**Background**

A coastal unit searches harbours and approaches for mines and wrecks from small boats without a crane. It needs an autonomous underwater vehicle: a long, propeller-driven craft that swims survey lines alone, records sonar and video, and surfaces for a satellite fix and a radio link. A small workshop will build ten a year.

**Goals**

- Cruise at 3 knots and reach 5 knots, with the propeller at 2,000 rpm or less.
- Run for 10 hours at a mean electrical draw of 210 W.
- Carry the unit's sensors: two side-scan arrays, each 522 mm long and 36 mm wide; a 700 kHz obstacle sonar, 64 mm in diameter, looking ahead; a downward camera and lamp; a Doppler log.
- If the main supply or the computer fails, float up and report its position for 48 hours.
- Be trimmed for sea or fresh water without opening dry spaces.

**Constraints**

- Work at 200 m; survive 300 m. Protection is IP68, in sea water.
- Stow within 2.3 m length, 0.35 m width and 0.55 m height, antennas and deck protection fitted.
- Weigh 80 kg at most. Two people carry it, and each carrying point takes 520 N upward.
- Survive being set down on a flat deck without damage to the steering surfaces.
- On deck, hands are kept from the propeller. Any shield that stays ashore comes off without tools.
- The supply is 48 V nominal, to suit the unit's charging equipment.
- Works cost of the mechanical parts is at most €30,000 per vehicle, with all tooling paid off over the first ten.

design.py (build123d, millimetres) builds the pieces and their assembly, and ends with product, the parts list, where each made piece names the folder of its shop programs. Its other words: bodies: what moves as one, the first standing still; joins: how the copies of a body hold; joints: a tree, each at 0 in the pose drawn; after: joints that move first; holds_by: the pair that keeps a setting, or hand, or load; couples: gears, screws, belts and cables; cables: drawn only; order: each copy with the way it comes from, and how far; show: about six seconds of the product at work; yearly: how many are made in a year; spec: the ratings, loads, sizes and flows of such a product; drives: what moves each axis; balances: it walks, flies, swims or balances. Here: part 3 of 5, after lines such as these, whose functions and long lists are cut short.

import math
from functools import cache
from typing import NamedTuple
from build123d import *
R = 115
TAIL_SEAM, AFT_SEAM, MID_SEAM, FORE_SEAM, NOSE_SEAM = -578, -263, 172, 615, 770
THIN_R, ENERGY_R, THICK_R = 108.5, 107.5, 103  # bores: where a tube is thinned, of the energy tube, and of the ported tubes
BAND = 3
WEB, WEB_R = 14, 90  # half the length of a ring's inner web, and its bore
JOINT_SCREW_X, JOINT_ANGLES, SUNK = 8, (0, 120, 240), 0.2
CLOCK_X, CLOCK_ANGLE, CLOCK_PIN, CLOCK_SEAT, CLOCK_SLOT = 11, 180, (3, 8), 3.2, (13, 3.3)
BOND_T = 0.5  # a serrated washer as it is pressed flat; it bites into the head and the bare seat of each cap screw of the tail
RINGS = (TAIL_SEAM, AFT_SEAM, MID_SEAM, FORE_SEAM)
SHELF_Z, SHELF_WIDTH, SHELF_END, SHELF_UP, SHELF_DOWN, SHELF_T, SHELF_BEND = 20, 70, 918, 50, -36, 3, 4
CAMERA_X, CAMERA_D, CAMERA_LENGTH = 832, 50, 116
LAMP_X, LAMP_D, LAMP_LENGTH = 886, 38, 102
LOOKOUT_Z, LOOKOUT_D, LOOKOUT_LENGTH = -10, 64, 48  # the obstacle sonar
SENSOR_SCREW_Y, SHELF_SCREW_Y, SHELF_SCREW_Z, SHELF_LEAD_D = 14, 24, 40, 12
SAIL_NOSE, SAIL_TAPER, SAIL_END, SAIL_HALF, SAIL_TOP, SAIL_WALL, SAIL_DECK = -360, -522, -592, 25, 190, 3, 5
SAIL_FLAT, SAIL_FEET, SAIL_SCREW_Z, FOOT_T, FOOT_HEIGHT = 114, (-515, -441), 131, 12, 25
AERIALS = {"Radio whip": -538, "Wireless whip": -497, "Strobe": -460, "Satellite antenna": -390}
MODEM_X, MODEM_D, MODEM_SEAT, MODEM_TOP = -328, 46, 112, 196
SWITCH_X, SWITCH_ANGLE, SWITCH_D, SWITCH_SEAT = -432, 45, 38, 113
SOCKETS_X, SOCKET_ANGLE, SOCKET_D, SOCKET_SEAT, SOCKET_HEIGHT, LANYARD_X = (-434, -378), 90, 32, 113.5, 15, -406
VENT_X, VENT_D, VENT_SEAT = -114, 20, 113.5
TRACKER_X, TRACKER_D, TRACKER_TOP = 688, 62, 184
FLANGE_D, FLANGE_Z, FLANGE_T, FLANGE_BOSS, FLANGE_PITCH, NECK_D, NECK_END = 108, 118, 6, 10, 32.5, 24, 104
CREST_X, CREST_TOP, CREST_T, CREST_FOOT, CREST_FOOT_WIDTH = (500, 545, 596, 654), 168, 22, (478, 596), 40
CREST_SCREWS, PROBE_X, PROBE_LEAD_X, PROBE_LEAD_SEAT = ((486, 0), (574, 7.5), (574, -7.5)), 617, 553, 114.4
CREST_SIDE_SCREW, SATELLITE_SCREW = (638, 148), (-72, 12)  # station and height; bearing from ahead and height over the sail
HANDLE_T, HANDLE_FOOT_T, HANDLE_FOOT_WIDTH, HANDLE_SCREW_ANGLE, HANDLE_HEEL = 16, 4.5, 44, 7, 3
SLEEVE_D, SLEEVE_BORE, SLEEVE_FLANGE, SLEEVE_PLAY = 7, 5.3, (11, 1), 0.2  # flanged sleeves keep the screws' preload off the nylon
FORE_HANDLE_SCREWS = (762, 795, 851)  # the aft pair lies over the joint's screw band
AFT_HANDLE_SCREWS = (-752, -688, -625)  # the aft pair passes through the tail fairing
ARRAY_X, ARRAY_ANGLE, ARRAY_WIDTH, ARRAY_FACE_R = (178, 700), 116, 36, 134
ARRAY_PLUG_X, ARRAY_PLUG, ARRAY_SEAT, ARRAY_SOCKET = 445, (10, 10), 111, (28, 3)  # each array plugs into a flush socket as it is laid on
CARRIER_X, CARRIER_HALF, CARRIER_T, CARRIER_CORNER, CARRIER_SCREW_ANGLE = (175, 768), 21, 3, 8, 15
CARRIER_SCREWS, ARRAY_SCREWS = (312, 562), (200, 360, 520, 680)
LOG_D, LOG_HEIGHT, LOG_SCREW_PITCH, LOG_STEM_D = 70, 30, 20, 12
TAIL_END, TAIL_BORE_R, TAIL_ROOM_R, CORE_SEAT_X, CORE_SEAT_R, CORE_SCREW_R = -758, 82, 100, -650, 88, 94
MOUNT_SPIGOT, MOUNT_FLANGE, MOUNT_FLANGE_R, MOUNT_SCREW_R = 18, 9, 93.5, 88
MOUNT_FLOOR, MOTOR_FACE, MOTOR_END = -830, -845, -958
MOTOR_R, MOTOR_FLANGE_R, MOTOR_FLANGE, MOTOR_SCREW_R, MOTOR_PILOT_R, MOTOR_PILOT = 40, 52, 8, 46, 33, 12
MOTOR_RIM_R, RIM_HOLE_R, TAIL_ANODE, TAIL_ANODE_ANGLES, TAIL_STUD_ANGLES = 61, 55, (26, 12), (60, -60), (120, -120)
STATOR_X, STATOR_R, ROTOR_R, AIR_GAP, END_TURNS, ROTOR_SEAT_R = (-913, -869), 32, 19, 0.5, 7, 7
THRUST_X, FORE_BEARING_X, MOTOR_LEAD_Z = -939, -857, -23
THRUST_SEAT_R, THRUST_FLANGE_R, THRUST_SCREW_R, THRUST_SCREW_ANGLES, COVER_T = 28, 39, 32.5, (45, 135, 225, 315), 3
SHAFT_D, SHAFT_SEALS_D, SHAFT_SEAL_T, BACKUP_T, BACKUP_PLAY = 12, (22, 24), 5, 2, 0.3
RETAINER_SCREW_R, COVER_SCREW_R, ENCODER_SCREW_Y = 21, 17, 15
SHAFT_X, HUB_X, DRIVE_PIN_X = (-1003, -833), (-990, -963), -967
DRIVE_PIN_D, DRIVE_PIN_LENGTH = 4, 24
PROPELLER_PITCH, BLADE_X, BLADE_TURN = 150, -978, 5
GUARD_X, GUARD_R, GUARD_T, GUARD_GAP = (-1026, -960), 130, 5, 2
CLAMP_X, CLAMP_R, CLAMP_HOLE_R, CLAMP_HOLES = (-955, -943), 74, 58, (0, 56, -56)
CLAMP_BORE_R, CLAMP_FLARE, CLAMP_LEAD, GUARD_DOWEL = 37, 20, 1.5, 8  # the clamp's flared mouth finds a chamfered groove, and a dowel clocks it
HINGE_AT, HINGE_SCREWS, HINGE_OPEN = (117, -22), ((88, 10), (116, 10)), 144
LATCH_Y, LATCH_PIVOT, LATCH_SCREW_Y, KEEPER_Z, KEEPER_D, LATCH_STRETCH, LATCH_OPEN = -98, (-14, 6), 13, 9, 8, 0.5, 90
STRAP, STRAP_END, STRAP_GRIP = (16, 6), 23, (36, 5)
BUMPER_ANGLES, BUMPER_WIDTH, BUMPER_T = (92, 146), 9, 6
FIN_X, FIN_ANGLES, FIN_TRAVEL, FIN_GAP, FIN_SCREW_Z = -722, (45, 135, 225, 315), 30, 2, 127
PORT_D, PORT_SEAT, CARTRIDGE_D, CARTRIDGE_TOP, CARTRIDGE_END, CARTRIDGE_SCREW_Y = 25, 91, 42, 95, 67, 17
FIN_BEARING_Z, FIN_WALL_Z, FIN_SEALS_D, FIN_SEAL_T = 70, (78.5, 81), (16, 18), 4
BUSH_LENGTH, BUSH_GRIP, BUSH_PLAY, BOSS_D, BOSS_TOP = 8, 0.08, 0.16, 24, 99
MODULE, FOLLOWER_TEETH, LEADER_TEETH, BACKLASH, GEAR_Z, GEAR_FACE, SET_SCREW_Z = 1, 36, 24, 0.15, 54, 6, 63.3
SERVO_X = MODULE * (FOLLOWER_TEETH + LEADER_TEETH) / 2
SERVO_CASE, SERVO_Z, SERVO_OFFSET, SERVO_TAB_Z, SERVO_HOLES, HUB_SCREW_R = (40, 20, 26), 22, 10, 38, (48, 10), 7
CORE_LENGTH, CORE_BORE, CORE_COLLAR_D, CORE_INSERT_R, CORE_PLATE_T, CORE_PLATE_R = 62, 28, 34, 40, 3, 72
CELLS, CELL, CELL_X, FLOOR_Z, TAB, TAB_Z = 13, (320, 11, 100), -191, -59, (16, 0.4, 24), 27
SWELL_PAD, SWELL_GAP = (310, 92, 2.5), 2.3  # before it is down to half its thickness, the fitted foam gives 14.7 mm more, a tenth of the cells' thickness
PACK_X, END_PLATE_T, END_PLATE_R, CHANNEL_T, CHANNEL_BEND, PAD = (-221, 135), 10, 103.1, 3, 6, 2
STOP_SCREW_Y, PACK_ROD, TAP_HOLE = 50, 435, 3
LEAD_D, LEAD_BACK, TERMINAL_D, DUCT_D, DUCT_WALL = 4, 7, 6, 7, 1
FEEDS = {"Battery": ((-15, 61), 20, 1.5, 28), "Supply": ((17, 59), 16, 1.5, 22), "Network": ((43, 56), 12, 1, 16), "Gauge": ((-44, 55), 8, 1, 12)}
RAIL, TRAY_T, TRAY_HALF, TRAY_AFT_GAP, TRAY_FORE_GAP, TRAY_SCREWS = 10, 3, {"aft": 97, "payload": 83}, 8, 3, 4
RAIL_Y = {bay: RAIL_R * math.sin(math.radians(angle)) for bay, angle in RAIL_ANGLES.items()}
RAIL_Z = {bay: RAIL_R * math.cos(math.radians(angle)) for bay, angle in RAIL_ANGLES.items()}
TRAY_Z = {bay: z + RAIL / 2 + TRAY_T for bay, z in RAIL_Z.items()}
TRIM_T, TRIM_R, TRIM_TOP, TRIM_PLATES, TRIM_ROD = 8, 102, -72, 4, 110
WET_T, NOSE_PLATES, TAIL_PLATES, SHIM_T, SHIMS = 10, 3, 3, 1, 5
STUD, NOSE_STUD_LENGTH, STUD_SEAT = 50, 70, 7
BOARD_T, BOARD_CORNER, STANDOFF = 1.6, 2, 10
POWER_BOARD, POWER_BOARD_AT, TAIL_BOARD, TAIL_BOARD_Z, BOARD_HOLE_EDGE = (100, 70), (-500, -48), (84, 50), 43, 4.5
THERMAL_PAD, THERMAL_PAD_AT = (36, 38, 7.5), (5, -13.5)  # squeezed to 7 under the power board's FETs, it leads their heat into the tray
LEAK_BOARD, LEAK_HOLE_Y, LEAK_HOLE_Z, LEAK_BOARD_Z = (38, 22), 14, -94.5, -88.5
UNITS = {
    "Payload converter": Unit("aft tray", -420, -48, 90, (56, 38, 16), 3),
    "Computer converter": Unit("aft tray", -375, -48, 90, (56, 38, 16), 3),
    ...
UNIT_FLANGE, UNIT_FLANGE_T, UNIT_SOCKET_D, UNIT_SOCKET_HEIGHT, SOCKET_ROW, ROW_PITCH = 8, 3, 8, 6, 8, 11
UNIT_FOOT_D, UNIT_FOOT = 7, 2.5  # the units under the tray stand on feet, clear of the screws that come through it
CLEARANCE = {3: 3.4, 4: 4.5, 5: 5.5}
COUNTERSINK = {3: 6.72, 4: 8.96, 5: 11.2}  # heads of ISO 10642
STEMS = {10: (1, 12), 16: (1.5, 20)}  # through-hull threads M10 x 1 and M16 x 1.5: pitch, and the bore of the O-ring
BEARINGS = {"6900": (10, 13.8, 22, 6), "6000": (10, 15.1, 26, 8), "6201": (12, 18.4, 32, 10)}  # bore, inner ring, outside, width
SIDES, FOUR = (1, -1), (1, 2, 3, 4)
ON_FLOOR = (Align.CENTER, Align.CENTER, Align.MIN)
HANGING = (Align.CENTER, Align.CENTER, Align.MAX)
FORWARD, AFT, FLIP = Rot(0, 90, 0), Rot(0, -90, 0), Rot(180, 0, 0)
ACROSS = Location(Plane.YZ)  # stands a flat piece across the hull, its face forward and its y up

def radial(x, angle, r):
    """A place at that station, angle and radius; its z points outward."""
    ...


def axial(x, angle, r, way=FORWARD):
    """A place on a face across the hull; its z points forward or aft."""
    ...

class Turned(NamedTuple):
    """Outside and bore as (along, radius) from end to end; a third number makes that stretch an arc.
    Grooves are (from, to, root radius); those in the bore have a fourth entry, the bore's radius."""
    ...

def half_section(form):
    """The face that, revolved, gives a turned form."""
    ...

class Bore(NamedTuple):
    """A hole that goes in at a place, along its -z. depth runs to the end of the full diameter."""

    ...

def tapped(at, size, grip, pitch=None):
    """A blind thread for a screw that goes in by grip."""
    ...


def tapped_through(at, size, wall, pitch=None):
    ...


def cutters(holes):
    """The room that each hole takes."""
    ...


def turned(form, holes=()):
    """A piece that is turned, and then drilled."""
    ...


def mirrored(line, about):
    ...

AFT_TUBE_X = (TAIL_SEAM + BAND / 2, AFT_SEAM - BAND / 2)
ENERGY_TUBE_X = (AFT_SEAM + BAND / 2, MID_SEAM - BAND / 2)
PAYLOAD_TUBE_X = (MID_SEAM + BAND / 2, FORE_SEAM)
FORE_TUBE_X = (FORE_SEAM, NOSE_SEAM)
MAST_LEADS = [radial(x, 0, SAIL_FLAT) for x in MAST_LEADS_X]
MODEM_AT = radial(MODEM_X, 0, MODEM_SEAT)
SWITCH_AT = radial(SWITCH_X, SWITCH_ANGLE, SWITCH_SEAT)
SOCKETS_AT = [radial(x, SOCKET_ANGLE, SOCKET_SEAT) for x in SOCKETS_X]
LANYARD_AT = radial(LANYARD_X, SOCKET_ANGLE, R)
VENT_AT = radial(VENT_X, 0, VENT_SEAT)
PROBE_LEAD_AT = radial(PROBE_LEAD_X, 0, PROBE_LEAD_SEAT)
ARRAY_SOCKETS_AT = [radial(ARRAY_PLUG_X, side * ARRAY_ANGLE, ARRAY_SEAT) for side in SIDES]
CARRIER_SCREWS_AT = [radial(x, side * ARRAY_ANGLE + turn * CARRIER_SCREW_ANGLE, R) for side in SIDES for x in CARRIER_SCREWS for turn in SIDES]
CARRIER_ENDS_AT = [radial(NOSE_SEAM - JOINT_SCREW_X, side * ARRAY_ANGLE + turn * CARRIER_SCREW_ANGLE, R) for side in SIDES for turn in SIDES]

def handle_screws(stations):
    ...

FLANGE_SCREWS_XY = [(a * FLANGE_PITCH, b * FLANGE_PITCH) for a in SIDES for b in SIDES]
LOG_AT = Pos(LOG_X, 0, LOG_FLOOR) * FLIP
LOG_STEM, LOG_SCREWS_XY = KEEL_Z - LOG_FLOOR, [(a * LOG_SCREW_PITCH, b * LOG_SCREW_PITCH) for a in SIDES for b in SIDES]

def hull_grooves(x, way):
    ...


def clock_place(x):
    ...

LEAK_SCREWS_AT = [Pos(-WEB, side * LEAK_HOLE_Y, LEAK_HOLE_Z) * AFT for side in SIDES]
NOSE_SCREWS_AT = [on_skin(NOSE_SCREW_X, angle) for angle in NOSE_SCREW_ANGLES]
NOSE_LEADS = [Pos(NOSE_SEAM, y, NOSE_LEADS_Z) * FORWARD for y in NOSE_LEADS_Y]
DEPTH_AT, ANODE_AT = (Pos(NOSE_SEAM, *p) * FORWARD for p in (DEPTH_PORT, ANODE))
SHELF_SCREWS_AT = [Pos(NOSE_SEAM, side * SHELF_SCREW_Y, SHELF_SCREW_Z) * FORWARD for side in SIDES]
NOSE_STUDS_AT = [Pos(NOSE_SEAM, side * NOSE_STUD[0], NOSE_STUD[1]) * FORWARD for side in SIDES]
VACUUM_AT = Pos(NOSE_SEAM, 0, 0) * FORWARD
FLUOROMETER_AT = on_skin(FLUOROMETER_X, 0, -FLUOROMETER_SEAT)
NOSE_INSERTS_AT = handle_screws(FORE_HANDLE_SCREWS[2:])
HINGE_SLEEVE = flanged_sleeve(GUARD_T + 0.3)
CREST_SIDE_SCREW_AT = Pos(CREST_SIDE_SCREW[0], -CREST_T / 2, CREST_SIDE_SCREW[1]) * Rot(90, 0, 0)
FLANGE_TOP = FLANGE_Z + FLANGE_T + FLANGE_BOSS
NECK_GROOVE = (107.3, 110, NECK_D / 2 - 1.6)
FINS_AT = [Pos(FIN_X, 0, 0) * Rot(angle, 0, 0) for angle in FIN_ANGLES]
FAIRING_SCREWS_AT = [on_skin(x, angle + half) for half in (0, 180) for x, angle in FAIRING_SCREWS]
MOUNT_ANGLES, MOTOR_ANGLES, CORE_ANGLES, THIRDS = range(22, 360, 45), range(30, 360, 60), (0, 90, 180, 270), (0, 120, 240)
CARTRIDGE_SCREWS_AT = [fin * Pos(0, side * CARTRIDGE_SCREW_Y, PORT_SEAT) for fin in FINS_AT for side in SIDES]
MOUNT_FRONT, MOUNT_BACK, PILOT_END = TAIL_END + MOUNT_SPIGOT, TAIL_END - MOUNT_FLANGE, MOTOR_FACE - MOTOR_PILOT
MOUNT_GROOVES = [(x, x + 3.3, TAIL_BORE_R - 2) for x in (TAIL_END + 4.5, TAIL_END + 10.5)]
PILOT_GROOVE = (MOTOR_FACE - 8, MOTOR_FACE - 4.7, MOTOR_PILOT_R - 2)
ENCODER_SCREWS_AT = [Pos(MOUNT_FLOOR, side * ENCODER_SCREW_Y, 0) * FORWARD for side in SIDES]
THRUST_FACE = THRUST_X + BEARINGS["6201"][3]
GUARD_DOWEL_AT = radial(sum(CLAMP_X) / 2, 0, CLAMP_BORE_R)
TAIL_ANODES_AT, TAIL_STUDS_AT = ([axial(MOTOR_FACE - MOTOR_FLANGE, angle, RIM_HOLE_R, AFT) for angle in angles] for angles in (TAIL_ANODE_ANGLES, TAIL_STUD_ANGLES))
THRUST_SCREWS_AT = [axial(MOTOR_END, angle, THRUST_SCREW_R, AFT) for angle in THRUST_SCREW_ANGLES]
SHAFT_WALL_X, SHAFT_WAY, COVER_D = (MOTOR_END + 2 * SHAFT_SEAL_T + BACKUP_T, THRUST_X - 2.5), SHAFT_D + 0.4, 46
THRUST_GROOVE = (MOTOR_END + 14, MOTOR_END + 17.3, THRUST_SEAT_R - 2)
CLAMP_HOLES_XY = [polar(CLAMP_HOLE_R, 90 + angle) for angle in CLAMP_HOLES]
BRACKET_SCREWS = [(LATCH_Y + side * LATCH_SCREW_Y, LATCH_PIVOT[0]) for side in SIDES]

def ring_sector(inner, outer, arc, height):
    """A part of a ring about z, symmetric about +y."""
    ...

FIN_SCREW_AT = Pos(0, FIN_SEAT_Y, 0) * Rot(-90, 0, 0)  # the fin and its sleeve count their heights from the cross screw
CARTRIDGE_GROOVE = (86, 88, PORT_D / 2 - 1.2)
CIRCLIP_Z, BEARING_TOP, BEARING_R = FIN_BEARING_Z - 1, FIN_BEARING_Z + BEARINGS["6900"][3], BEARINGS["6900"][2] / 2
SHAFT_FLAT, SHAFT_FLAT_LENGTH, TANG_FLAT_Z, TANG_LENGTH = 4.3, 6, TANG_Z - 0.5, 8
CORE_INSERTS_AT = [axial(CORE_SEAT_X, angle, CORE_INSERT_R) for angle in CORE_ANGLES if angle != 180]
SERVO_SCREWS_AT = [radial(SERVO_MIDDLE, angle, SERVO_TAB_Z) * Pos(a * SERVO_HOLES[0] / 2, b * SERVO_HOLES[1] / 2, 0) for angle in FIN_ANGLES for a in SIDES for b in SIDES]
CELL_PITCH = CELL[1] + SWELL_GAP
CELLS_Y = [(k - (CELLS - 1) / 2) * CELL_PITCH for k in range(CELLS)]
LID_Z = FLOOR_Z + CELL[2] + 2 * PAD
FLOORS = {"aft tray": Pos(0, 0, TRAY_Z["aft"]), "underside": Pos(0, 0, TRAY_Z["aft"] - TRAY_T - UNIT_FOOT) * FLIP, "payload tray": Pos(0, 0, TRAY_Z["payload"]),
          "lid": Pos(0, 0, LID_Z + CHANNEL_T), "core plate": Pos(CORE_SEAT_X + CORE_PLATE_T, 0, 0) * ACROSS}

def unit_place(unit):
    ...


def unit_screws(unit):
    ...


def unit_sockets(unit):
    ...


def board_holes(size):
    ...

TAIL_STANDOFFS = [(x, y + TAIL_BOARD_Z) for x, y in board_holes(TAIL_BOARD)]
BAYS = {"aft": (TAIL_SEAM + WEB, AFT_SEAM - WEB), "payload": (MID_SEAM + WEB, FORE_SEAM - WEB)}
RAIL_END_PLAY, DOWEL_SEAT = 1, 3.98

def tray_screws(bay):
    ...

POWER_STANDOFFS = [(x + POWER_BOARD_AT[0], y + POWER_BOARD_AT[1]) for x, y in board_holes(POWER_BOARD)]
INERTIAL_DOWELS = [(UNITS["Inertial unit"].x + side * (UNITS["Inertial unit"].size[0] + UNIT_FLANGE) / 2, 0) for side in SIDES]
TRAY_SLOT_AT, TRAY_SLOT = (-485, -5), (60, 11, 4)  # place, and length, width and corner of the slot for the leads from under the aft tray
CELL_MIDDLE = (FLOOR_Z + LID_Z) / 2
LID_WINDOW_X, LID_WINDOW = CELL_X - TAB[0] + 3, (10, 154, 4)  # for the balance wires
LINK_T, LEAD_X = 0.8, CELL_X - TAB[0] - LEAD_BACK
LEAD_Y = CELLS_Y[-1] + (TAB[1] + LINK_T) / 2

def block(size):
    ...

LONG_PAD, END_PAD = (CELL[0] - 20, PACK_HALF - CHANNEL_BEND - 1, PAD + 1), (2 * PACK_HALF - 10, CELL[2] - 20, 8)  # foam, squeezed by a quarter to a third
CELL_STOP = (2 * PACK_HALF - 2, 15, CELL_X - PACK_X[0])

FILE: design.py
CELL_LINK, LINK_BEND, LINK_X = (12, CELL_PITCH - TAB[1], 20), 0.8, CELL_X - TAB[0] + 1
LINKS_YZ = [(y + CELL_PITCH / 2, CELL_MIDDLE - SIDES[k % 2] * TAB_Z) for k, y in enumerate(CELLS_Y[:-1])]


@cache
def make_cell_pad():
    return block(LONG_PAD)


@cache
def make_swell_pad():
    return block(SWELL_PAD)


def make_end_pad():
    return block(END_PAD)


CELL_STOP_HOLES = [*[tapped(Pos(side * STOP_SCREW_Y, 0, 0) * FLIP, 4, 20 - END_PLATE_T) for side in SIDES],
                   *[Bore(Pos(y, CELL_STOP[1] / 2, LINK_X + LINK_T / 2 - PACK_X[0]) * Rot(-90, 0, 0), TAP_HOLE, CELL_STOP[1] + 0.5) for y, _ in LINKS_YZ[::2]],
                   Bore(Pos(LEAD_Y, CELL_STOP[1] / 2, LEAD_X - PACK_X[0]) * Rot(-90, 0, 0), DUCT_D + 0.2, CELL_STOP[1] + 0.5)]


def make_cell_stop():
    """Bears on the cells' ends between their tabs; the lower links' balance wires and the negative lead's duct come up through it."""
    with BuildPart() as part:
        Box(*CELL_STOP, align=ON_FLOOR)
        add(cutters(CELL_STOP_HOLES), mode=Mode.SUBTRACT)
    return part.part


@cache
def make_cell_link():
    """A copper U between the tabs of two neighbouring cells."""
    depth, width, height = CELL_LINK
    with BuildPart() as part:
        with BuildSketch():
            RectangleRounded(2 * depth, width, LINK_BEND + LINK_T, align=(Align.MIN, Align.CENTER))
            with Locations((LINK_T, 0)):
                RectangleRounded(2 * depth, width - 2 * LINK_T, LINK_BEND, align=(Align.MIN, Align.CENTER), mode=Mode.SUBTRACT)
            split(bisect_by=Plane.YZ.offset(depth), keep=Keep.BOTTOM)
        extrude(amount=height / 2, both=True)
    return part.part


DUCT_Z = (CELL_MIDDLE - TAB_Z + CELL_LINK[2] / 2, LID_Z - 1)  # from the terminal to the lid's grommet


def make_lead_duct():
    with BuildPart() as part:
        Cylinder(DUCT_D / 2, DUCT_Z[1] - DUCT_Z[0], align=ON_FLOOR)
        Cylinder(DUCT_D / 2 - DUCT_WALL, DUCT_Z[1] - DUCT_Z[0], align=ON_FLOOR, mode=Mode.SUBTRACT)
    return part.part


PACK_SPACER = Turned([(0, 5), (PACK_X[0] - END_PLATE_T - AFT_SEAM - WEB, 5)], [(0, 2.25), (PACK_X[0] - END_PLATE_T - AFT_SEAM - WEB, 2.25)], axis="Z")


@cache
def make_pack_spacer():
    return turned(PACK_SPACER)


# ---------------------------------------------------------------- Standard parts
def screw(line, key, top):
    """A head and shank of that (z, radius) outline, with a hexagon socket."""
    with BuildPart() as part:
        revolve(half_section(Turned(line, axis="Z")), Axis.Z)
        with BuildSketch(Plane.XY.offset(top)):
            RegularPolygon(key / 2, 6, major_radius=False)
        extrude(amount=-0.55 * key, mode=Mode.SUBTRACT)
    return part.part


@cache
def cap_screw(d, length):
    head = {3: 5.5, 4: 7, 5: 8.5}[d] / 2
    return screw([(-length, d / 2), (0, d / 2), (0, head), (0.9 * d, head), (d, head - 0.1 * d)], {3: 2.5, 4: 3, 5: 4}[d], d)


@cache
def button_screw(d, length):
    head, high = 0.95 * d, 0.55 * d
    return screw([(-length, d / 2), (0, d / 2), (0, head), (0.15 * high, head), (high, 0.42 * d, d)], (d + 1) / 2, high)


@cache
def sunk_screw(d, length):
    head = COUNTERSINK[d] / 2
    return screw([(-length, d / 2), (d / 2 - head, d / 2), (0, head)], (d + 1) / 2, 0)


@cache
def set_screw():
    return screw([(-6, 1.25), (-5.25, 2), (0, 2)], 2, 0)


@cache
def tapping_screw():
    return screw([(-13, 0.3), (-10.7, 1.45), (0, 1.45), (0, 2.75), (1.4, 2.75), (2.4, 1.8)], 2, 2.4)


@cache
def nut(d, flats, height, collar=0):
    with BuildPart() as part:
        with BuildSketch():
            RegularPolygon(flats / 2, 6, major_radius=False)
        extrude(amount=height)
        if collar:
            Cylinder(0.47 * flats, collar, align=ON_FLOOR)
        Hole(d / 2, 2 * flats)
    return part.part


@cache
def sleeve(bore, outside, start, end):
    return turned(Turned([(start, outside / 2), (end, outside / 2)], [(start, bore / 2), (end, bore / 2)] if bore else [], axis="Z"))


@cache
def o_ring(bore, cord):
    with BuildPart() as part:
        Torus((bore + cord) / 2, cord / 2)
    return part.part


@cache
def edging(opening, sheet):
    """A U strip round an opening in a sheet, which keeps cables off its edge."""
    length, width, corner = opening
    with BuildPart() as part:
        for grow, start, height in ((1.5, -1, 1), (0, 0, sheet), (1.5, sheet, 1)):
            with BuildSketch(Plane.XY.offset(start)):
                RectangleRounded(length + 2 * grow, width + 2 * grow, corner + grow)
                RectangleRounded(length - 2, width - 2, corner - 1, mode=Mode.SUBTRACT)
            extrude(amount=height)
    return part.part


@cache
def grommet(bore, hole, sheet):
    return turned(Turned([(-1, hole / 2 + 1.5), (0, hole / 2 + 1.5), (0, hole / 2), (sheet, hole / 2), (sheet, hole / 2 + 1.5), (sheet + 1, hole / 2 + 1.5)],
                         [(-1, bore / 2), (sheet + 1, bore / 2)], axis="Z"))


def inner_ring(name):
    bore, inner, _, width = BEARINGS[name]
    return sleeve(bore, inner, 0, width)


def outer_ring(name):
    _, inner, outside, width = BEARINGS[name]
    return sleeve(inner + 0.4, outside, 0, width)


@cache
def circlip(bore, outside):
    return ring_sector(bore / 2, outside / 2, 320, 1)


@cache
def bore_circlip():
    """DIN 472 22 x 1 in its groove of 23; the lugs leave 14.6 clear."""
    with BuildPart() as part:
        add(circlip(18, 23))
        with PolarLocations(9.4, 2, 238, 128):
            Cylinder(2.1, 1, align=ON_FLOOR)
            Hole(1, 2)
    return part.part


@cache
def shaft_seal(shaft, outside, width):
    """A rotary lip seal; its open side, at z = width, faces the sea."""
    r, rim = shaft / 2, outside / 2
    with BuildPart() as part:
        with BuildSketch(Plane.XZ):
            Polygon((r + 0.4, 0), (rim + 0.1, 0), (rim + 0.1, width), (rim - 1, width), (rim - 1, 1.4), (r + 1.2, 1.4), (r + 1.2, width - 0.6),
                    (r + 0.4, width - 0.6), (r - 0.2, width - 1.4), align=None)
        revolve()
    return part.part


# ---------------------------------------------------------------- Bought units
def fitting(outline, size, stem, hexagon=0):
    """A through-hull fitting: a (z, radius) outline on a threaded stem, with an O-ring groove in its seat."""
    seal = STEMS[size][1]
    with BuildPart() as part:
        revolve(half_section(Turned([(-stem, size / 2), (0, size / 2), *outline], axis="Z")), Axis.Z)
        if hexagon:
            with BuildSketch(Plane.XY.offset(3)):
                RegularPolygon(hexagon / 2, 6, major_radius=False)
            extrude(amount=6)
        add(sleeve(seal - 0.6, seal + 3.6, 0, 1.15), mode=Mode.SUBTRACT)
    return part.part


def on_stem(outline, stem=12):
    """A potted unit on an M10 x 1 stem that a nut holds."""
    return turned(Turned([(-stem, 5), (0, 5), *outline], axis="Z"))


WET_SOCKET_HEIGHT, SMALL_STEM, STEM, CAP_STEM = 13, 10, 9, 7
PLUG_D, PLUG_HEIGHT, PLUG_STEM = 8.5, 14, 6
PLUG_THREADS = {"Wet": (8, 1), "Coaxial": (7, 0.75)}  # an aerial's plug fits no other socket


@cache
def bulkhead_socket(kind):
    with BuildPart() as part:
        add(fitting([(0, 9), (3, 9), (3, 6), (WET_SOCKET_HEIGHT, 6)], 10, SMALL_STEM, 14))
        with Locations((0, 0, WET_SOCKET_HEIGHT)):
            Hole(PLUG_THREADS[kind][0] / 2, PLUG_STEM + 2)
    return part.part


@cache
def lead_plug(kind):
    """Moulded onto the lead of an aerial or a sensor; it passes through an M10 nut or thread"""
    r = PLUG_THREADS[kind][0] / 2
    return turned(Turned([(-PLUG_STEM, r), (0, r), (0, PLUG_D / 2), (PLUG_HEIGHT - 5, PLUG_D / 2), (PLUG_HEIGHT, 2.5)], axis="Z"))


@cache
def make_array_socket():
    """Holds the pressure with or without its plug; a face spanner turns it in"""
    d, height = ARRAY_SOCKET
    with BuildPart() as part:
        add(fitting([(0, d / 2), (height, d / 2)], 16, STEM))
        with Locations((0, 0, height)):
            Hole(ARRAY_PLUG[0] / 2, ARRAY_PLUG[1])
            with GridLocations(15, 0, 2, 1):
                Hole(1.25, 2)
    return part.part


def make_depth_sensor():
    return fitting([(0, 9), (3, 9), (3, 6.5), (14, 6.5), (14, 2), (15, 2)], 10, SMALL_STEM, 14)


def make_vent_plug():
    with BuildPart() as part:
        add(fitting([(0, VENT_D / 2), (2, VENT_D / 2), (2.6, VENT_D / 2 - 1)], 10, VENT_SEAT - ENERGY_R))
        with BuildSketch():
            RegularPolygon(2.5, 6, major_radius=False)
        extrude(amount=3, mode=Mode.SUBTRACT)
    return part.part


def make_modem_transducer():
    r, top = MODEM_D / 2, MODEM_TOP - MODEM_SEAT
    return fitting([(0, r), (44, r), (44, r - 1.5), (47, r - 1.5), (47, r - 0.5), (top - 5, r - 0.5), (top, r - 5.5, 5)], 16, STEM)


def make_tracking_transducer():
    r, top = TRACKER_D / 2, TRACKER_TOP - FLANGE_TOP
    return fitting([(0, r), (top - 3, r), (top, r - 3, 3)], 16, STEM)


def make_magnetic_switch():
    r = SWITCH_D / 2
    return fitting([(0, r), (8, r), (11, r - 3, 3), (11, 7), (7, 6)], 16, STEM)


def hull_socket(key):
    """Under the cap's thread lies a keyway of that width and length, which only the socket's own plug enters"""
    r = SOCKET_D / 2
    with BuildPart() as part:
        add(fitting([(0, r), (4, r), (SOCKET_HEIGHT, r - 6)], 16, STEM))
        with Locations((0, 0, SOCKET_HEIGHT)):
            Hole(5, CAP_STEM + 2)
        with BuildSketch(Plane.XY.offset(SOCKET_HEIGHT - CAP_STEM - 2)):
            RectangleRounded(*key, 1)
        extrude(amount=-6, mode=Mode.SUBTRACT)
    return part.part


def make_charge_socket():
    return hull_socket((4, 8.5))


def make_data_socket():
    return hull_socket((6.5, 6.5))


@cache
def make_socket_cap():
    return on_stem([(0, 7), (3, 7), (5, 4)], CAP_STEM)


def whip(top):
    high = top - SAIL_TOP
    return on_stem([(0, 15), (5, 15), (36, 7), (high - 3, 7), (high, 4, 3)])


def make_radio_whip():
    return whip(328)


def make_wireless_whip():
    return whip(284)


def make_strobe():
    return on_stem([(0, 13), (106, 13), (118, 1, 12)])


def make_satellite_antenna():
    """A small screw at the rim holds its radome."""
    r, (bearing, height) = 46, SATELLITE_SCREW
    with BuildPart() as part:
        add(on_stem([(0, 18), (7, 18), (7, r - 2), (9, r), (36, r), (41, r - 5, 5), (45, 1, 260)]))
        with Locations(Rot(0, 0, bearing) * Pos(r - 0.1, 0, height) * FORWARD):
            add(button_screw(3, 6))
    return part.part


def make_water_probe():
    return on_stem([(0, 10), (6, 10), (13, 4.5), (42, 4.5), (46, 0.5, 4)], 8)


def make_fluorometer():
    """A pin spanner turns it by two holes in the rim round its window, and a nylon patch locks its stem"""
    with BuildPart() as part:
        add(on_stem([(0, 10), (6, 10), (6.5, 9.5), (6.5, 5.5), (8, 0.5, 11)]))
        with Locations((0, 0, 6.5)), GridLocations(0, 15, 1, 2):
            Hole(1.25, 3)
    return part.part


GLAND, LOOKOUT_LEAD = 10, 18


def sensor(d, length, screw_y, gland):
    """A wet sensor in its own housing, with a recessed window at its far end, two M4 threads in its back and a cable gland."""
    form = Turned([(0, d / 2), (length - 2, d / 2), (length, d / 2 - 2), (length, d / 2 - 5), (length - 2, d / 2 - 5)], axis="Z")
    with BuildPart() as part:
        revolve(half_section(form), Axis.Z)
        with Locations(gland):
            Cylinder(5, 2 * GLAND)
        add(cutters([tapped(Pos(0, side * screw_y, 0) * FLIP, 4, 7) for side in SIDES]), mode=Mode.SUBTRACT)
    return part.part

def make_camera():
    return sensor(CAMERA_D, CAMERA_LENGTH, SENSOR_SCREW_Y, Pos())


def make_lamp():
    return sensor(LAMP_D, LAMP_LENGTH, SENSOR_SCREW_Y, Pos())


def make_obstacle_sonar():
    return sensor(LOOKOUT_D, LOOKOUT_LENGTH, SHELF_SCREW_Y, Pos(-LOOKOUT_D / 2, 0, LOOKOUT_LEAD) * AFT)


def sealed_stem(length, groove):
    """A plain stem of 12 along -z, with a groove for an O-ring of 9.5 x 1.5."""
    return turned(Turned([(-length, 5.4), (1.5 - length, 5.97), (0, 5.97)], grooves=[(-groove - 1, -groove + 1, LOG_GROOVE_R)], axis="Z"))


LOG_SEAL, LOG_GROOVE_R, LOG_FLANGE = 6, 4.9, 10


def make_doppler_log():
    """Four transducers lean out by 25 degrees; screws in deep counterbores hold it to the pocket's floor."""
    with BuildPart() as part:
        revolve(half_section(Turned([(0, LOG_D / 2), (LOG_HEIGHT - 13, LOG_D / 2), (LOG_HEIGHT, 6)], axis="Z")), Axis.Z)
        with Locations(*[Rot(0, 0, turn) * Pos(20, 0, LOG_HEIGHT - 5) * Rot(0, 25, 0) for turn in CORE_ANGLES]):
            Cylinder(11, 8, align=HANGING)
        add(sealed_stem(LOG_STEM, LOG_SEAL))
        with Locations(*[(x, y, LOG_FLANGE) for x, y in LOG_SCREWS_XY]):
            Hole(CLEARANCE[4] / 2, 12)
            Cylinder(4, LOG_HEIGHT, align=ON_FLOOR, mode=Mode.SUBTRACT)
    return part.part


ARRAY_BACK, ARRAY_PLUG_END = R + CARRIER_T, ARRAY_SEAT + ARRAY_SOCKET[1] - ARRAY_PLUG[1] + 0.5


@cache
def make_sonar_array():
    with BuildPart() as part:
        with Locations((sum(ARRAY_X) / 2 - CARRIER_X[0], 0, ARRAY_FACE_R)):
            Box(ARRAY_X[1] - ARRAY_X[0], ARRAY_WIDTH, 22, align=HANGING)
        chamfer(part.faces().sort_by(Axis.Z)[-1].edges().filter_by(Axis.Y), 10)
        fillet([e for e in part.edges() if abs(e.center().Y) > 1 and e.center().Z > ARRAY_FACE_R - 6], 2.5)
        Cylinder(ARRAY_BACK, 4 * ARRAY_X[1], rotation=(0, 90, 0), mode=Mode.SUBTRACT)
        with Locations((ARRAY_PLUG_X - CARRIER_X[0], 0, ARRAY_PLUG_END)):
            Cylinder(ARRAY_PLUG[0] / 2 - 0.05, ARRAY_BACK + 1 - ARRAY_PLUG_END, align=ON_FLOOR)
        chamfer(part.edges().sort_by(Axis.Z)[0], 1)
        add(cutters([tapped(Pos(x - CARRIER_X[0], 0, ARRAY_BACK) * FLIP, 3, 5.2) for x in ARRAY_SCREWS]), mode=Mode.SUBTRACT)
    return part.part


def make_stator():
    length, bore = STATOR_X[1] - STATOR_X[0], ROTOR_R + AIR_GAP
    ends = [(-END_TURNS, 27), (2 - END_TURNS, 29.5), (0, 29.5), (0, STATOR_R)]
    inner = [(-END_TURNS, 21), (0, 21), (0, bore)]
    return turned(Turned(ends + mirrored(ends, length / 2), inner + mirrored(inner, length / 2), axis="Z"))


def make_rotor():
    return sleeve(2 * ROTOR_SEAT_R, 2 * ROTOR_R, 0, STATOR_X[1] - STATOR_X[0])


def make_encoder():
    with BuildPart() as part:
        with BuildSketch():
            SlotOverall(2 * ENCODER_SCREW_Y + 10, 24)
        extrude(amount=3)
        Cylinder(10, 10, align=ON_FLOOR)
        with GridLocations(2 * ENCODER_SCREW_Y, 0, 2, 1):
            Hole(CLEARANCE[3] / 2, 4)
    return part.part


SERVO_TAB, SERVO_TOP = 2.5, SERVO_Z + SERVO_CASE[2]


@cache
def make_servo_case():
    with BuildPart() as part:
        with Locations((SERVO_OFFSET, 0, SERVO_Z)):
            Box(*SERVO_CASE, align=ON_FLOOR)
        fillet(part.edges().filter_by(Axis.Z), 1.5)
        with Locations((SERVO_OFFSET, 0, SERVO_TAB_Z)):
            Box(SERVO_HOLES[0] + 7, SERVO_CASE[1] - 2, SERVO_TAB, align=ON_FLOOR)
            with GridLocations(*SERVO_HOLES, 2, 2):
                Hole(1.6, 4)
        with Locations((0, 0, SERVO_TOP)):
            Hole(3.05, 5)
    return part.part


SERVO_HUB_HOLES = [tapped_through(Pos(0, side * HUB_SCREW_R, GEAR_Z), 3, 4) for side in SIDES]


@cache
def make_servo_output():
    """The spline with its 25-tooth disc hub, whose pilot centres the leader gear."""
    return turned(Turned([(SERVO_TOP - 4.9, 3), (GEAR_Z - 4, 3), (GEAR_Z - 4, 10), (GEAR_Z, 10), (GEAR_Z, 3), (GEAR_Z + 2.5, 3), (GEAR_Z + 3, 2.5)], axis="Z"), SERVO_HUB_HOLES)


@cache
def make_cell():
    """A pouch cell; its two tabs stand out of its aft end."""
    with BuildPart() as part:
        Box(*CELL, align=(Align.MIN, Align.CENTER, Align.CENTER))
        fillet(part.edges().filter_by(Axis.X), 2)
        with Locations(*[(0, 0, side * TAB_Z) for side in SIDES]):
            Box(*TAB, align=(Align.MAX, Align.CENTER, Align.CENTER))
    return part.part


@cache
def make_cell_terminal():
    """A flag that is welded to the outer face of an end cell's tab; the lead is crimped in its barrel, which opens upward."""
    depth, _, height = CELL_LINK
    with BuildPart() as part:
        Box(LINK_X + depth - LEAD_X, LINK_T, height, align=(Align.MIN, Align.CENTER, Align.CENTER))
        Cylinder(TERMINAL_D / 2, height)
        with Locations((0, 0, height / 2)):
            Hole(LEAD_D / 2, height / 2)
    return part.part


CONNECTOR_FLANGE, CONNECTOR_HEIGHT, PLUG_GAP, PLUG_RING, PLUG_BODY = 3, 10, 0.5, 18, 28


@cache
def section_connector(name):
    r = FEEDS[name][1] / 2
    return turned(Turned([(-END_PLATE_T, r), (0, r), (0, r + 3), (CONNECTOR_FLANGE, r + 3), (CONNECTOR_FLANGE, r), (CONNECTOR_HEIGHT, r)], axis="Z"))


def plug_end(name):
    return CONNECTOR_FLANGE + PLUG_BODY + FEEDS[name][1]


@cache
def section_plug(name):
    """A coupling ring on the connector's thread, a body and a boot; it has its connector's origin."""
    _, size, _, d = FEEDS[name]
    mouth, r, end = CONNECTOR_FLANGE + PLUG_GAP, d / 2, plug_end(name)
    return turned(Turned([(mouth, r), (mouth + PLUG_RING, r), (mouth + PLUG_RING, r - 1.5), (end - 10, r - 1.5), (end, r / 2)],
                         [(mouth, size / 2), (CONNECTOR_HEIGHT, size / 2), (CONNECTOR_HEIGHT, 0), (end, 0)], axis="Z"))


LATCH_PIN_D = 3


def make_latch_bracket():
    """A fork with a pin for the strap, and a back wall that stops it when open."""
    (along, high), (width, thick) = LATCH_PIVOT, STRAP
    with BuildPart() as part:
        with Locations((0, along, 0)):
            Box(2 * LATCH_SCREW_Y + 10, 12, high + 4, align=ON_FLOOR)
        with Locations((0, along - thick / 2, high - thick / 2 - 1)):
            Box(width + 0.4, 12, 12, align=(Align.CENTER, Align.MIN, Align.MIN), mode=Mode.SUBTRACT)
        with Locations(Pos(0, along, high) * FORWARD):
            Cylinder(LATCH_PIN_D / 2, width + 0.4)
        add(cutters([tapped(Pos(side * LATCH_SCREW_Y, along, 0) * FLIP, 4, 5) for side in SIDES]), mode=Mode.SUBTRACT)
    return part.part


def make_latch_strap():
    """Rubber, with a T to pull it by; its eye is stretched over the keeper's head."""
    (along, high), (width, thick) = LATCH_PIVOT, STRAP
    with BuildPart() as part:
        with BuildSketch(Plane.YZ):
            with Locations(((along - thick / 2 + 0.1 + STRAP_END) / 2, high)):
                SlotOverall(STRAP_END - along + thick / 2 - 0.1, thick)
            with Locations((along, high)):
                Circle(LATCH_PIN_D / 2 + 0.1, mode=Mode.SUBTRACT)
        extrude(amount=width / 2, both=True)
        with BuildSketch(Plane.XY.offset(high)):
            with Locations((0, STRAP_END - STRAP_GRIP[1] / 2)):
                SlotOverall(*STRAP_GRIP)
        extrude(amount=thick / 2, both=True)
        with Locations((0, KEEPER_Z - LATCH_STRETCH - 0.5, high)):
            Cylinder(KEEPER_D / 2 + 0.5, thick, mode=Mode.SUBTRACT)
    return part.part


def make_latch_keeper():
    low, high, r = LATCH_PIVOT[1] - STRAP[1] / 2 - 0.3, LATCH_PIVOT[1] + STRAP[1] / 2 + 0.3, KEEPER_D / 2
    return turned(Turned([(0, r + 2), (low, r + 2), (low, r), (high, r), (high + 0.6, r + 0.6), (high + 1.2, r + 0.6), (high + 2.4, r - 1)], axis="Z"), [tapped(FLIP, 4, 5)])


def make_anode():
    return sleeve(4.5, 36, 0, 9)


def electronics(name):
    unit = UNITS[name]
    length, width, height = unit.size
    with BuildPart() as part:
        if name == "Computer":  # a PC/104 stack of three cards on corner posts
            with Locations(*[(0, 0, z) for z in (12, 27, height - 2)]):
                Box(length, width, 2, align=ON_FLOOR)
            with Locations((0, 0, 1)), GridLocations(length - 10, width - 10, 2, 2):
                Cylinder(2.5, height - 2, align=ON_FLOOR)
            with Locations((0, width / 2 - 14, 13)):
                Box(length - 24, 9, height - 14, align=ON_FLOOR)
            with Locations((0, -8, 2), (-18, -8, 28), (18, -8, 28)):
                Box(30, 36, 10.5, align=ON_FLOOR)
        else:
            Box(length, width, height, align=ON_FLOOR)
            chamfer(part.faces().sort_by(Axis.Z)[-1].edges(), 1.5)
        with BuildSketch():
            RectangleRounded(length + 2 * UNIT_FLANGE, width, 3)
            with Locations(*unit_screws(unit)):
                Circle(CLEARANCE[3] / 2, mode=Mode.SUBTRACT)
            if name == "Inertial unit":
                with Locations(*[(x - unit.x, y) for x, y in INERTIAL_DOWELS]):
                    Circle(2.05, mode=Mode.SUBTRACT)
        extrude(amount=UNIT_FLANGE_T)
        if unit.on == "underside":
            with Locations(*unit_screws(unit)):
                add(sleeve(CLEARANCE[3], UNIT_FOOT_D, -UNIT_FOOT, 0))
        with Locations(*unit_sockets(unit)):
            Cylinder(UNIT_SOCKET_D / 2, UNIT_SOCKET_HEIGHT, align=ON_FLOOR)
    return part.part


# ---------------------------------------------------------------- Where each copy stands, about the hull's axis
def at_x(*stations):
    return [Pos(x, 0, 0) for x in stations]


def lifted(places, z):
    return [at * Pos(0, 0, z) for at in places]


def on_fins(*places):
    return [fin * at for fin in FINS_AT for at in places]


def unit_at(name):
    return FLOORS[UNITS[name].on] * unit_place(UNITS[name])


def screws_of_units(floor):
    return [unit_at(name) * at * Pos(0, 0, UNIT_FLANGE_T) for name, unit in UNITS.items() if unit.on == floor for at in unit_screws(unit)]


def groove_middle(groove):
    return (groove[0] + groove[1]) / 2


HALVES = (Rot(0, 0, 0), FLIP)
ACROSS_AFT = Rot(0, 0, 180) * ACROSS
TOP_FIRST = Rot(0, 0, 90)
ON_SHAFT = Rot(BLADE_TURN, 0, 0)
MOUNT_SEATS = [axial(MOUNT_BACK, angle, MOUNT_SCREW_R, AFT) for angle in MOUNT_ANGLES]
MOTOR_SEATS = [axial(MOTOR_FACE - MOTOR_FLANGE, angle, MOTOR_SCREW_R, AFT) for angle in MOTOR_ANGLES]
CARTRIDGE_SEATS = lifted(CARTRIDGE_SCREWS_AT, CARTRIDGE_TOP - PORT_SEAT)
SERVO_AT, MESHED = Pos(SERVO_X, 0, 0), Rot(0, 0, 180 / LEADER_TEETH)
BANDS = (BAND, BAND, BAND, 0)
ARRAYS_AT = [Pos(CARRIER_X[0], 0, 0) * Rot(side * ARRAY_ANGLE, 0, 0) for side in SIDES]
TRACKER_AT = Pos(TRACKER_X, 0, FLANGE_TOP)
LOOKOUT_AT = Pos(SHELF_END, 0, LOOKOUT_Z) * FORWARD
POWER_BOARD_PLACE = Pos(*POWER_BOARD_AT, TRAY_Z["aft"] - TRAY_T + STANDOFF)
TAIL_BOARD_PLACE = Pos(CORE_SEAT_X + STANDOFF, 0, TAIL_BOARD_Z) * ACROSS
LEAK_PLACES = [Pos(x - WEB - 0.5, 0, LEAK_BOARD_Z) * ACROSS_AFT for x in RINGS]
LEAK_SCREWS = [Pos(x, 0, 0) * at for x in RINGS for at in LEAK_SCREWS_AT]
PACK_AFT, PACK_FRONT = PACK_X[0] - END_PLATE_T, PACK_X[1] + END_PLATE_T
PAD_X = CELL_X + CELL[0] / 2
LEAD_PORTS, STROBE_LEAD = [*MAST_LEADS, PROBE_LEAD_AT, *NOSE_LEADS], list(AERIALS).index("Strobe")
COAXIAL_SOCKETS = [at for k, at in enumerate(MAST_LEADS) if k != STROBE_LEAD]
WET_SOCKETS = [MAST_LEADS[STROBE_LEAD], PROBE_LEAD_AT, *NOSE_LEADS]
FAIRINGS_AT = [Pos(TAIL_SEAM, 0, 0) * Rot(half - FIN_ANGLES[0], 0, 0) for half in (0, 180)]
GUARD_FACE = Pos(GUARD_X[1], 0, 0)
LATCH_AT = Pos(CLAMP_X[0], LATCH_Y, 0) * ACROSS
END_PLATES = [Pos(PACK_AFT, 0, 0) * ACROSS, Pos(PACK_FRONT, 0, 0) * ACROSS_AFT]
THROUGH_FEEDS = ("Supply", "Network")
OVER_SLEEVE = HANDLE_FOOT_T + SLEEVE_FLANGE[1]
NOSE_STACK, TAIL_STACK = NOSE_PLATES * WET_T + SHIMS * SHIM_T, TAIL_PLATES * WET_T


def both_sides(x, thickness):
    """A flat piece across the hull to port, and turned over to starboard."""
    return [Pos(x, 0, 0) * ACROSS, Pos(x + thickness, 0, 0) * ACROSS_AFT]


def on_guard(*places):
    return [GUARD_FACE * Pos(0, y, z) * AFT for y, z in places]


AT = {
    "Tail housing": at_x(TAIL_SEAM), "Aft tube": at_x(AFT_TUBE_X[0]), "Energy tube": at_x(ENERGY_TUBE_X[0]),
    "Payload tube": at_x(PAYLOAD_TUBE_X[0]), "Fore tube": at_x(FORE_TUBE_X[0]),
    "Joint ring": at_x(*RINGS[:3]), "Inner joint ring": at_x(FORE_SEAM), "Nose bulkhead": at_x(NOSE_SEAM),
    "Hull O-ring": [Pos(groove_middle(groove), 0, 0) * FORWARD for x, band in zip(RINGS, BANDS) for way in SIDES for groove in hull_grooves(x + way * band / 2, way)]
    + [Pos(groove_middle(groove), 0, 0) * FORWARD for groove in hull_grooves(NOSE_SEAM, -1)],
    "Joint screw": [radial(x, angle, R - SUNK) for x in (*[seam + way * (band / 2 + JOINT_SCREW_X) for seam, band in zip(RINGS, BANDS) for way in (-1, 1)],
                                                         NOSE_SEAM - JOINT_SCREW_X) for angle in JOINT_ANGLES],
    "Clocking pin": lifted([clock_place(x) for x in (*[seam + way * (band / 2 + CLOCK_X) for seam, band in zip(RINGS, BANDS) for way in (-1, 1)], NOSE_SEAM - CLOCK_X)], -CLOCK_SEAT),
    "Doppler log": [LOG_AT], "Log screw": [LOG_AT * Pos(x, y, LOG_FLANGE) for x, y in LOG_SCREWS_XY], "Stem O-ring": lifted([LOG_AT], -LOG_SEAL),

    "Nose fairing": at_x(NOSE_SEAM), "Nose shelf": at_x(NOSE_SEAM), "Nose screw, patch lock": NOSE_SCREWS_AT, "Handle insert": NOSE_INSERTS_AT,
    "Shelf screw, thread lock": lifted(SHELF_SCREWS_AT, SHELF_T),
    "Camera": [Pos(CAMERA_X, 0, SHELF_Z - SHELF_T) * FLIP], "Camera lamp": [Pos(LAMP_X, 0, SHELF_Z - SHELF_T) * FLIP], "Obstacle sonar": [LOOKOUT_AT],
    "Sensor screw, thread lock": [*[LOOKOUT_AT * Pos(0, side * SHELF_SCREW_Y, -SHELF_T) * FLIP for side in SIDES],
                     *[Pos(x, side * SENSOR_SCREW_Y, SHELF_Z) for x in (CAMERA_X, LAMP_X) for side in SIDES]],
    "Fluorometer": [FLUOROMETER_AT], "Depth sensor": [DEPTH_AT], "Anode": [ANODE_AT], "Anode screw": lifted([ANODE_AT], 9),
    "Tail anode": TAIL_ANODES_AT, "Tail anode screw, thread lock": lifted(TAIL_ANODES_AT, TAIL_ANODE[1]),
    "Trim stud, thread lock": lifted(TAIL_STUDS_AT, STUD - STUD_SEAT), "Long trim stud, thread lock": lifted(NOSE_STUDS_AT, NOSE_STUD_LENGTH - STUD_SEAT),
    "Nose trim plate": [at for k in range(NOSE_PLATES) for at in both_sides(NOSE_SEAM + k * WET_T, WET_T)],
    "Trim shim": [at for k in range(SHIMS) for at in both_sides(NOSE_SEAM + NOSE_PLATES * WET_T + k * SHIM_T, SHIM_T)],
    "Tail trim plate": [Pos(MOTOR_FACE - MOTOR_FLANGE - (k + 1) * WET_T, 0, 0) * ACROSS for k in range(TAIL_PLATES)],
    "Stud nut": lifted(NOSE_STUDS_AT, NOSE_STACK) + lifted(TAIL_STUDS_AT, TAIL_STACK),

    "Wet socket": WET_SOCKETS, "Wet plug": lifted(WET_SOCKETS, WET_SOCKET_HEIGHT), "Vent plug": [VENT_AT, VACUUM_AT],
    "Coaxial socket": COAXIAL_SOCKETS, "Coaxial plug": lifted(COAXIAL_SOCKETS, WET_SOCKET_HEIGHT),
    "Small port O-ring": lifted([*LEAD_PORTS, DEPTH_AT, VENT_AT, VACUUM_AT], 0.55),
    "Modem transducer": [MODEM_AT], "Magnetic switch": [SWITCH_AT], "Charge socket": SOCKETS_AT[:1], "Data socket": SOCKETS_AT[1:],
    "Socket cap": lifted(SOCKETS_AT, SOCKET_HEIGHT), "Array socket": ARRAY_SOCKETS_AT,
    "Large port O-ring": lifted([MODEM_AT, SWITCH_AT, *SOCKETS_AT, TRACKER_AT, *ARRAY_SOCKETS_AT], 0.55), "Lanyard screw": [LANYARD_AT],
    "Sail": at_x(SAIL_NOSE), "Sail foot": [Pos(x, 0, SAIL_FLAT) for x in SAIL_FEET], "Foot screw": [Pos(x, 0, SAIL_FLAT + FOOT_HEIGHT) for x in SAIL_FEET],
    "Sail screw": [Pos(x, 0, SAIL_SCREW_Z) * Rot(turn, 0, 0) * Pos(0, 0, SAIL_HALF) for turn in (90, -90) for x in SAIL_FEET],
    **{name: [Pos(x, 0, SAIL_TOP)] for name, x in AERIALS.items()},
    "Stem nut, thread lock": [Pos(x, 0, SAIL_TOP - SAIL_DECK) * FLIP for x in AERIALS.values()],
    "Tracker saddle": at_x(TRACKER_X), "Tracker flange": at_x(TRACKER_X), "Tracking transducer": [TRACKER_AT],
    "Neck O-ring": [Pos(TRACKER_X, 0, groove_middle(NECK_GROOVE))], "Flange screw": [Pos(TRACKER_X + x, y, FLANGE_Z + FLANGE_T) for x, y in FLANGE_SCREWS_XY],
    "Crest": at_x(FORE_SEAM), "Water probe": [Pos(PROBE_X, 0, CREST_TOP)], "Crest screw, thread lock": [radial(x, angle, R + HANDLE_FOOT_T) for x, angle in CREST_SCREWS],
    "Crest side screw": [CREST_SIDE_SCREW_AT],
    "Fore handle": at_x(NOSE_SEAM), "Aft handle": at_x(TAIL_SEAM),
    "Handle sleeve": lifted(handle_screws(FORE_HANDLE_SCREWS[::2] + AFT_HANDLE_SCREWS[1:]), HANDLE_FOOT_T),
    "Long handle sleeve": lifted(handle_screws(FORE_HANDLE_SCREWS[1:2]), HANDLE_FOOT_T),
    "Long handle screw, patch lock": lifted(handle_screws(FORE_HANDLE_SCREWS[:2]), OVER_SLEEVE),
    "Handle screw, patch lock": lifted(handle_screws(FORE_HANDLE_SCREWS[2:] + AFT_HANDLE_SCREWS[1:]), OVER_SLEEVE),
    "Tail handle sleeve": lifted(handle_screws(AFT_HANDLE_SCREWS[:1]), HANDLE_FOOT_T), "Tail handle screw, patch lock": lifted(handle_screws(AFT_HANDLE_SCREWS[:1]), OVER_SLEEVE),
    "Array carrier": ARRAYS_AT, "Side-scan array": ARRAYS_AT,
    "Array screw": [at * Pos(x - CARRIER_X[0], 0, R + 0.1) * FLIP for at in ARRAYS_AT for x in ARRAY_SCREWS],
    "Carrier screw, thread lock": lifted(CARRIER_SCREWS_AT, CARRIER_T), "Carrier end screw": lifted(CARRIER_ENDS_AT, CARRIER_T),

    "Tail fairing deck": FAIRINGS_AT, "Tail fairing side": FAIRINGS_AT, "Fairing screw, thread lock": FAIRING_SCREWS_AT,
    "Motor mount": at_x(MOTOR_FACE), "Mount O-ring": [Pos(groove_middle(groove), 0, 0) * FORWARD for groove in MOUNT_GROOVES],
    "Pilot O-ring": [Pos(groove_middle(PILOT_GROOVE), 0, 0) * FORWARD],
    "Mount screw": lifted(MOUNT_SEATS, BOND_T), "Bonding washer": MOUNT_SEATS + MOTOR_SEATS,
    "Motor housing": at_x(MOTOR_FACE), "Motor screw, thread lock": lifted(MOTOR_SEATS, BOND_T),
    "Motor stator": [Pos(STATOR_X[0], 0, 0) * FORWARD], "Motor rotor": [Pos(STATOR_X[0], 0, 0) * FORWARD],
    "Thrust bearing inner": [Pos(THRUST_X, 0, 0) * FORWARD], "Thrust bearing outer": [Pos(THRUST_X, 0, 0) * FORWARD],
    "Fore bearing inner": [Pos(FORE_BEARING_X, 0, 0) * FORWARD], "Fore bearing outer": [Pos(FORE_BEARING_X, 0, 0) * FORWARD],
    "Shaft circlip": [Pos(THRUST_X, 0, 0) * AFT], "Inner shaft seal": [Pos(SHAFT_WALL_X[0], 0, 0) * AFT],
    "Shaft back-up ring": [Pos(SHAFT_WALL_X[0] - SHAFT_SEAL_T, 0, 0) * AFT], "Outer shaft seal": [Pos(MOTOR_END + SHAFT_SEAL_T, 0, 0) * AFT],
    "Thrust cartridge": at_x(MOTOR_END), "Thrust O-ring": [Pos(groove_middle(THRUST_GROOVE), 0, 0) * FORWARD], "Thrust screw, thread lock": lifted(THRUST_SCREWS_AT, COVER_T),
    "Bearing retainer": [Pos(THRUST_FACE, 0, 0) * ACROSS * TOP_FIRST], "Retainer screw, thread lock": [axial(THRUST_FACE + COVER_T, angle, RETAINER_SCREW_R) for angle in THIRDS],
    "Seal cover": [Pos(MOTOR_END, 0, 0) * ACROSS_AFT * TOP_FIRST], "Cover screw": [axial(MOTOR_END - COVER_T, angle, COVER_SCREW_R, AFT) for angle in THIRDS],
    "Shaft encoder": [Pos(MOUNT_FLOOR, 0, 0) * ACROSS], "Encoder screw": lifted(ENCODER_SCREWS_AT, 3), "Encoder magnet": [Pos(SHAFT_X[1] - 3, 0, 0) * FORWARD],
    "Propeller shaft": [Pos(THRUST_FACE, 0, 0) * ON_SHAFT], "Propeller": [Pos(BLADE_X, 0, 0) * ON_SHAFT], "Drive pin": [ON_SHAFT * Pos(DRIVE_PIN_X, 0, -DRIVE_PIN_LENGTH / 2)],
    "Propeller washer": [Pos(HUB_X[0], 0, 0) * AFT], "Propeller nut": [Pos(HUB_X[0] - 1.6, 0, 0) * AFT],

    "Guard clamp": [half * Pos(CLAMP_X[0], 0, 0) * ACROSS for half in HALVES],
    "Guard dowel": lifted([GUARD_DOWEL_AT], -GUARD_DOWEL / 2),
    "Upper guard disc": [GUARD_FACE * ACROSS], "Lower guard disc": [FLIP * GUARD_FACE * ACROSS], "Guard ring": [half * Pos(GUARD_X[0] + GUARD_T, 0, 0) * ACROSS for half in HALVES],
    "Guard end": [half * Pos(GUARD_X[0], 0, 0) * ACROSS for half in HALVES],
    "Disc screw": [*[half * at for half in HALVES for at in on_guard(*CLAMP_HOLES_XY)], *on_guard(*HINGE_SCREWS)],
    "Guard hinge": [Pos(CLAMP_X[0], 0, 0) * ACROSS], "Hinge sleeve": lifted(on_guard(HINGE_AT), -HINGE_SLEEVE.outside[0][0] - GUARD_T),
    "Hinge screw, patch lock": lifted(on_guard(HINGE_AT), HINGE_SLEEVE.outside[-1][0] - HINGE_SLEEVE.outside[0][0] - GUARD_T),
    "Latch bracket": [LATCH_AT], "Latch strap": [LATCH_AT], "Latch keeper": [LATCH_AT * Pos(0, KEEPER_Z, 0)], "Latch screw": on_guard(*BRACKET_SCREWS, (LATCH_Y, KEEPER_Z)),
    "Guard bumper": [Pos(GUARD_X[0] - BUMPER_T, 0, 0) * Rot(sum(BUMPER_ANGLES) / 2, 0, 0) * ACROSS],

    "Fin": lifted(FINS_AT, FIN_SCREW_Z), "Fin screw, thread lock": on_fins(Pos(0, 0, FIN_SCREW_Z) * FIN_SCREW_AT),
    "Fin shaft": lifted(FINS_AT, BEARING_TOP), "Fin cartridge": lifted(FINS_AT, PORT_SEAT),
    "Cartridge O-ring": lifted(FINS_AT, groove_middle(CARTRIDGE_GROOVE)), "Cartridge screw, thread lock": lifted(CARTRIDGE_SEATS, BOND_T),
    "Small bonding washer": CARTRIDGE_SEATS,
    "Fin bearing inner": lifted(FINS_AT, FIN_BEARING_Z), "Fin bearing outer": lifted(FINS_AT, FIN_BEARING_Z), "Cartridge circlip": lifted(FINS_AT, CIRCLIP_Z),
    "Inner fin seal": lifted(FINS_AT, FIN_WALL_Z[1]), "Fin back-up ring": lifted(FINS_AT, FIN_WALL_Z[1] + FIN_SEAL_T),
    "Outer fin seal": lifted(FINS_AT, FIN_WALL_Z[1] + FIN_SEAL_T + BACKUP_T), "Fin bush": lifted(FINS_AT, BOSS_TOP - BUSH_LENGTH), "Tang sleeve": lifted(FINS_AT, FIN_SCREW_Z),
    "Follower gear": lifted(FINS_AT, GEAR_Z), "Gear set screw, thread lock": on_fins(Pos(SHAFT_FLAT + 6, 0, SET_SCREW_Z) * FORWARD),
    "Leader gear": on_fins(SERVO_AT * MESHED * Pos(0, 0, GEAR_Z)),
    "Hub screw, thread lock": on_fins(*[SERVO_AT * MESHED * Pos(0, side * HUB_SCREW_R, GEAR_Z + GEAR_FACE) for side in SIDES]),
    "Servo case": on_fins(SERVO_AT), "Servo output": on_fins(SERVO_AT * MESHED),
    "Servo screw": lifted(SERVO_SCREWS_AT, SERVO_TAB),
    "Servo core": at_x(CORE_SEAT_X), "Core insert": CORE_INSERTS_AT, "Core plate": [Pos(CORE_SEAT_X, 0, 0) * ACROSS],
    "Core screw, thread lock": lifted([*CORE_INSERTS_AT, *[axial(CORE_SEAT_X, angle, CORE_SCREW_R) for angle in CORE_ANGLES]], CORE_PLATE_T),

    "Tail board": [TAIL_BOARD_PLACE], "Power board": [POWER_BOARD_PLACE], "Leak probe": LEAK_PLACES,
    "Thermal pad": [POWER_BOARD_PLACE * Pos(*THERMAL_PAD_AT, TRAY_T - STANDOFF)],
    "Standoff": [*[Pos(CORE_SEAT_X, y, z) * FORWARD for y, z in TAIL_STANDOFFS], *[Pos(x, y, TRAY_Z["aft"] - TRAY_T) for x, y in POWER_STANDOFFS]],

    "Board screw": [at * Pos(x, y, BOARD_T) for at, size in ((TAIL_BOARD_PLACE, TAIL_BOARD), (POWER_BOARD_PLACE, POWER_BOARD)) for x, y in board_holes(size)],
    "Probe washer": LEAK_SCREWS, "Probe screw": lifted(LEAK_SCREWS, 0.5 + BOARD_T),
    **{f"{bay.capitalize()} rail": [Pos(start, side * RAIL_Y[bay], RAIL_Z[bay]) for side in SIDES] for bay, (start, _) in BAYS.items()},
    **{f"{bay.capitalize()} tray": [Pos(start, 0, TRAY_Z[bay] - TRAY_T)] for bay, (start, _) in BAYS.items()},
    "Rail screw": [Pos(start - 2 * WEB, side * RAIL_Y[bay], RAIL_Z[bay]) * AFT for bay, (start, _) in BAYS.items() for side in SIDES],
    "Guide pin": [Pos(end - RAIL_END_PLAY, side * RAIL_Y[bay], RAIL_Z[bay]) * FORWARD for bay, (_, end) in BAYS.items() for side in SIDES],
    "Tray screw": [Pos(start + x, side * RAIL_Y[bay], TRAY_Z[bay]) for bay, (start, _) in BAYS.items() for x in tray_screws(bay) for side in SIDES],
    "Tray grommet": [Pos(*TRAY_SLOT_AT, TRAY_Z["aft"] - TRAY_T)], "Lid grommet": [Pos(LID_WINDOW_X, 0, LID_Z)],
    "Inertial dowel": [Pos(x, y, TRAY_Z["payload"] - TRAY_T) for x, y in INERTIAL_DOWELS],
    **{name: [unit_at(name)] for name in UNITS},
    "Aft unit screw": screws_of_units("aft tray"), "Reserve unit screw": screws_of_units("underside"), "Payload unit screw": screws_of_units("payload tray"),
    "Lid unit screw": screws_of_units("lid"), "Drive screw": screws_of_units("core plate"),
    "Trim weight": [Pos(MID_SEAM + WEB + k * TRIM_T, 0, 0) * ACROSS for k in range(TRIM_PLATES)],
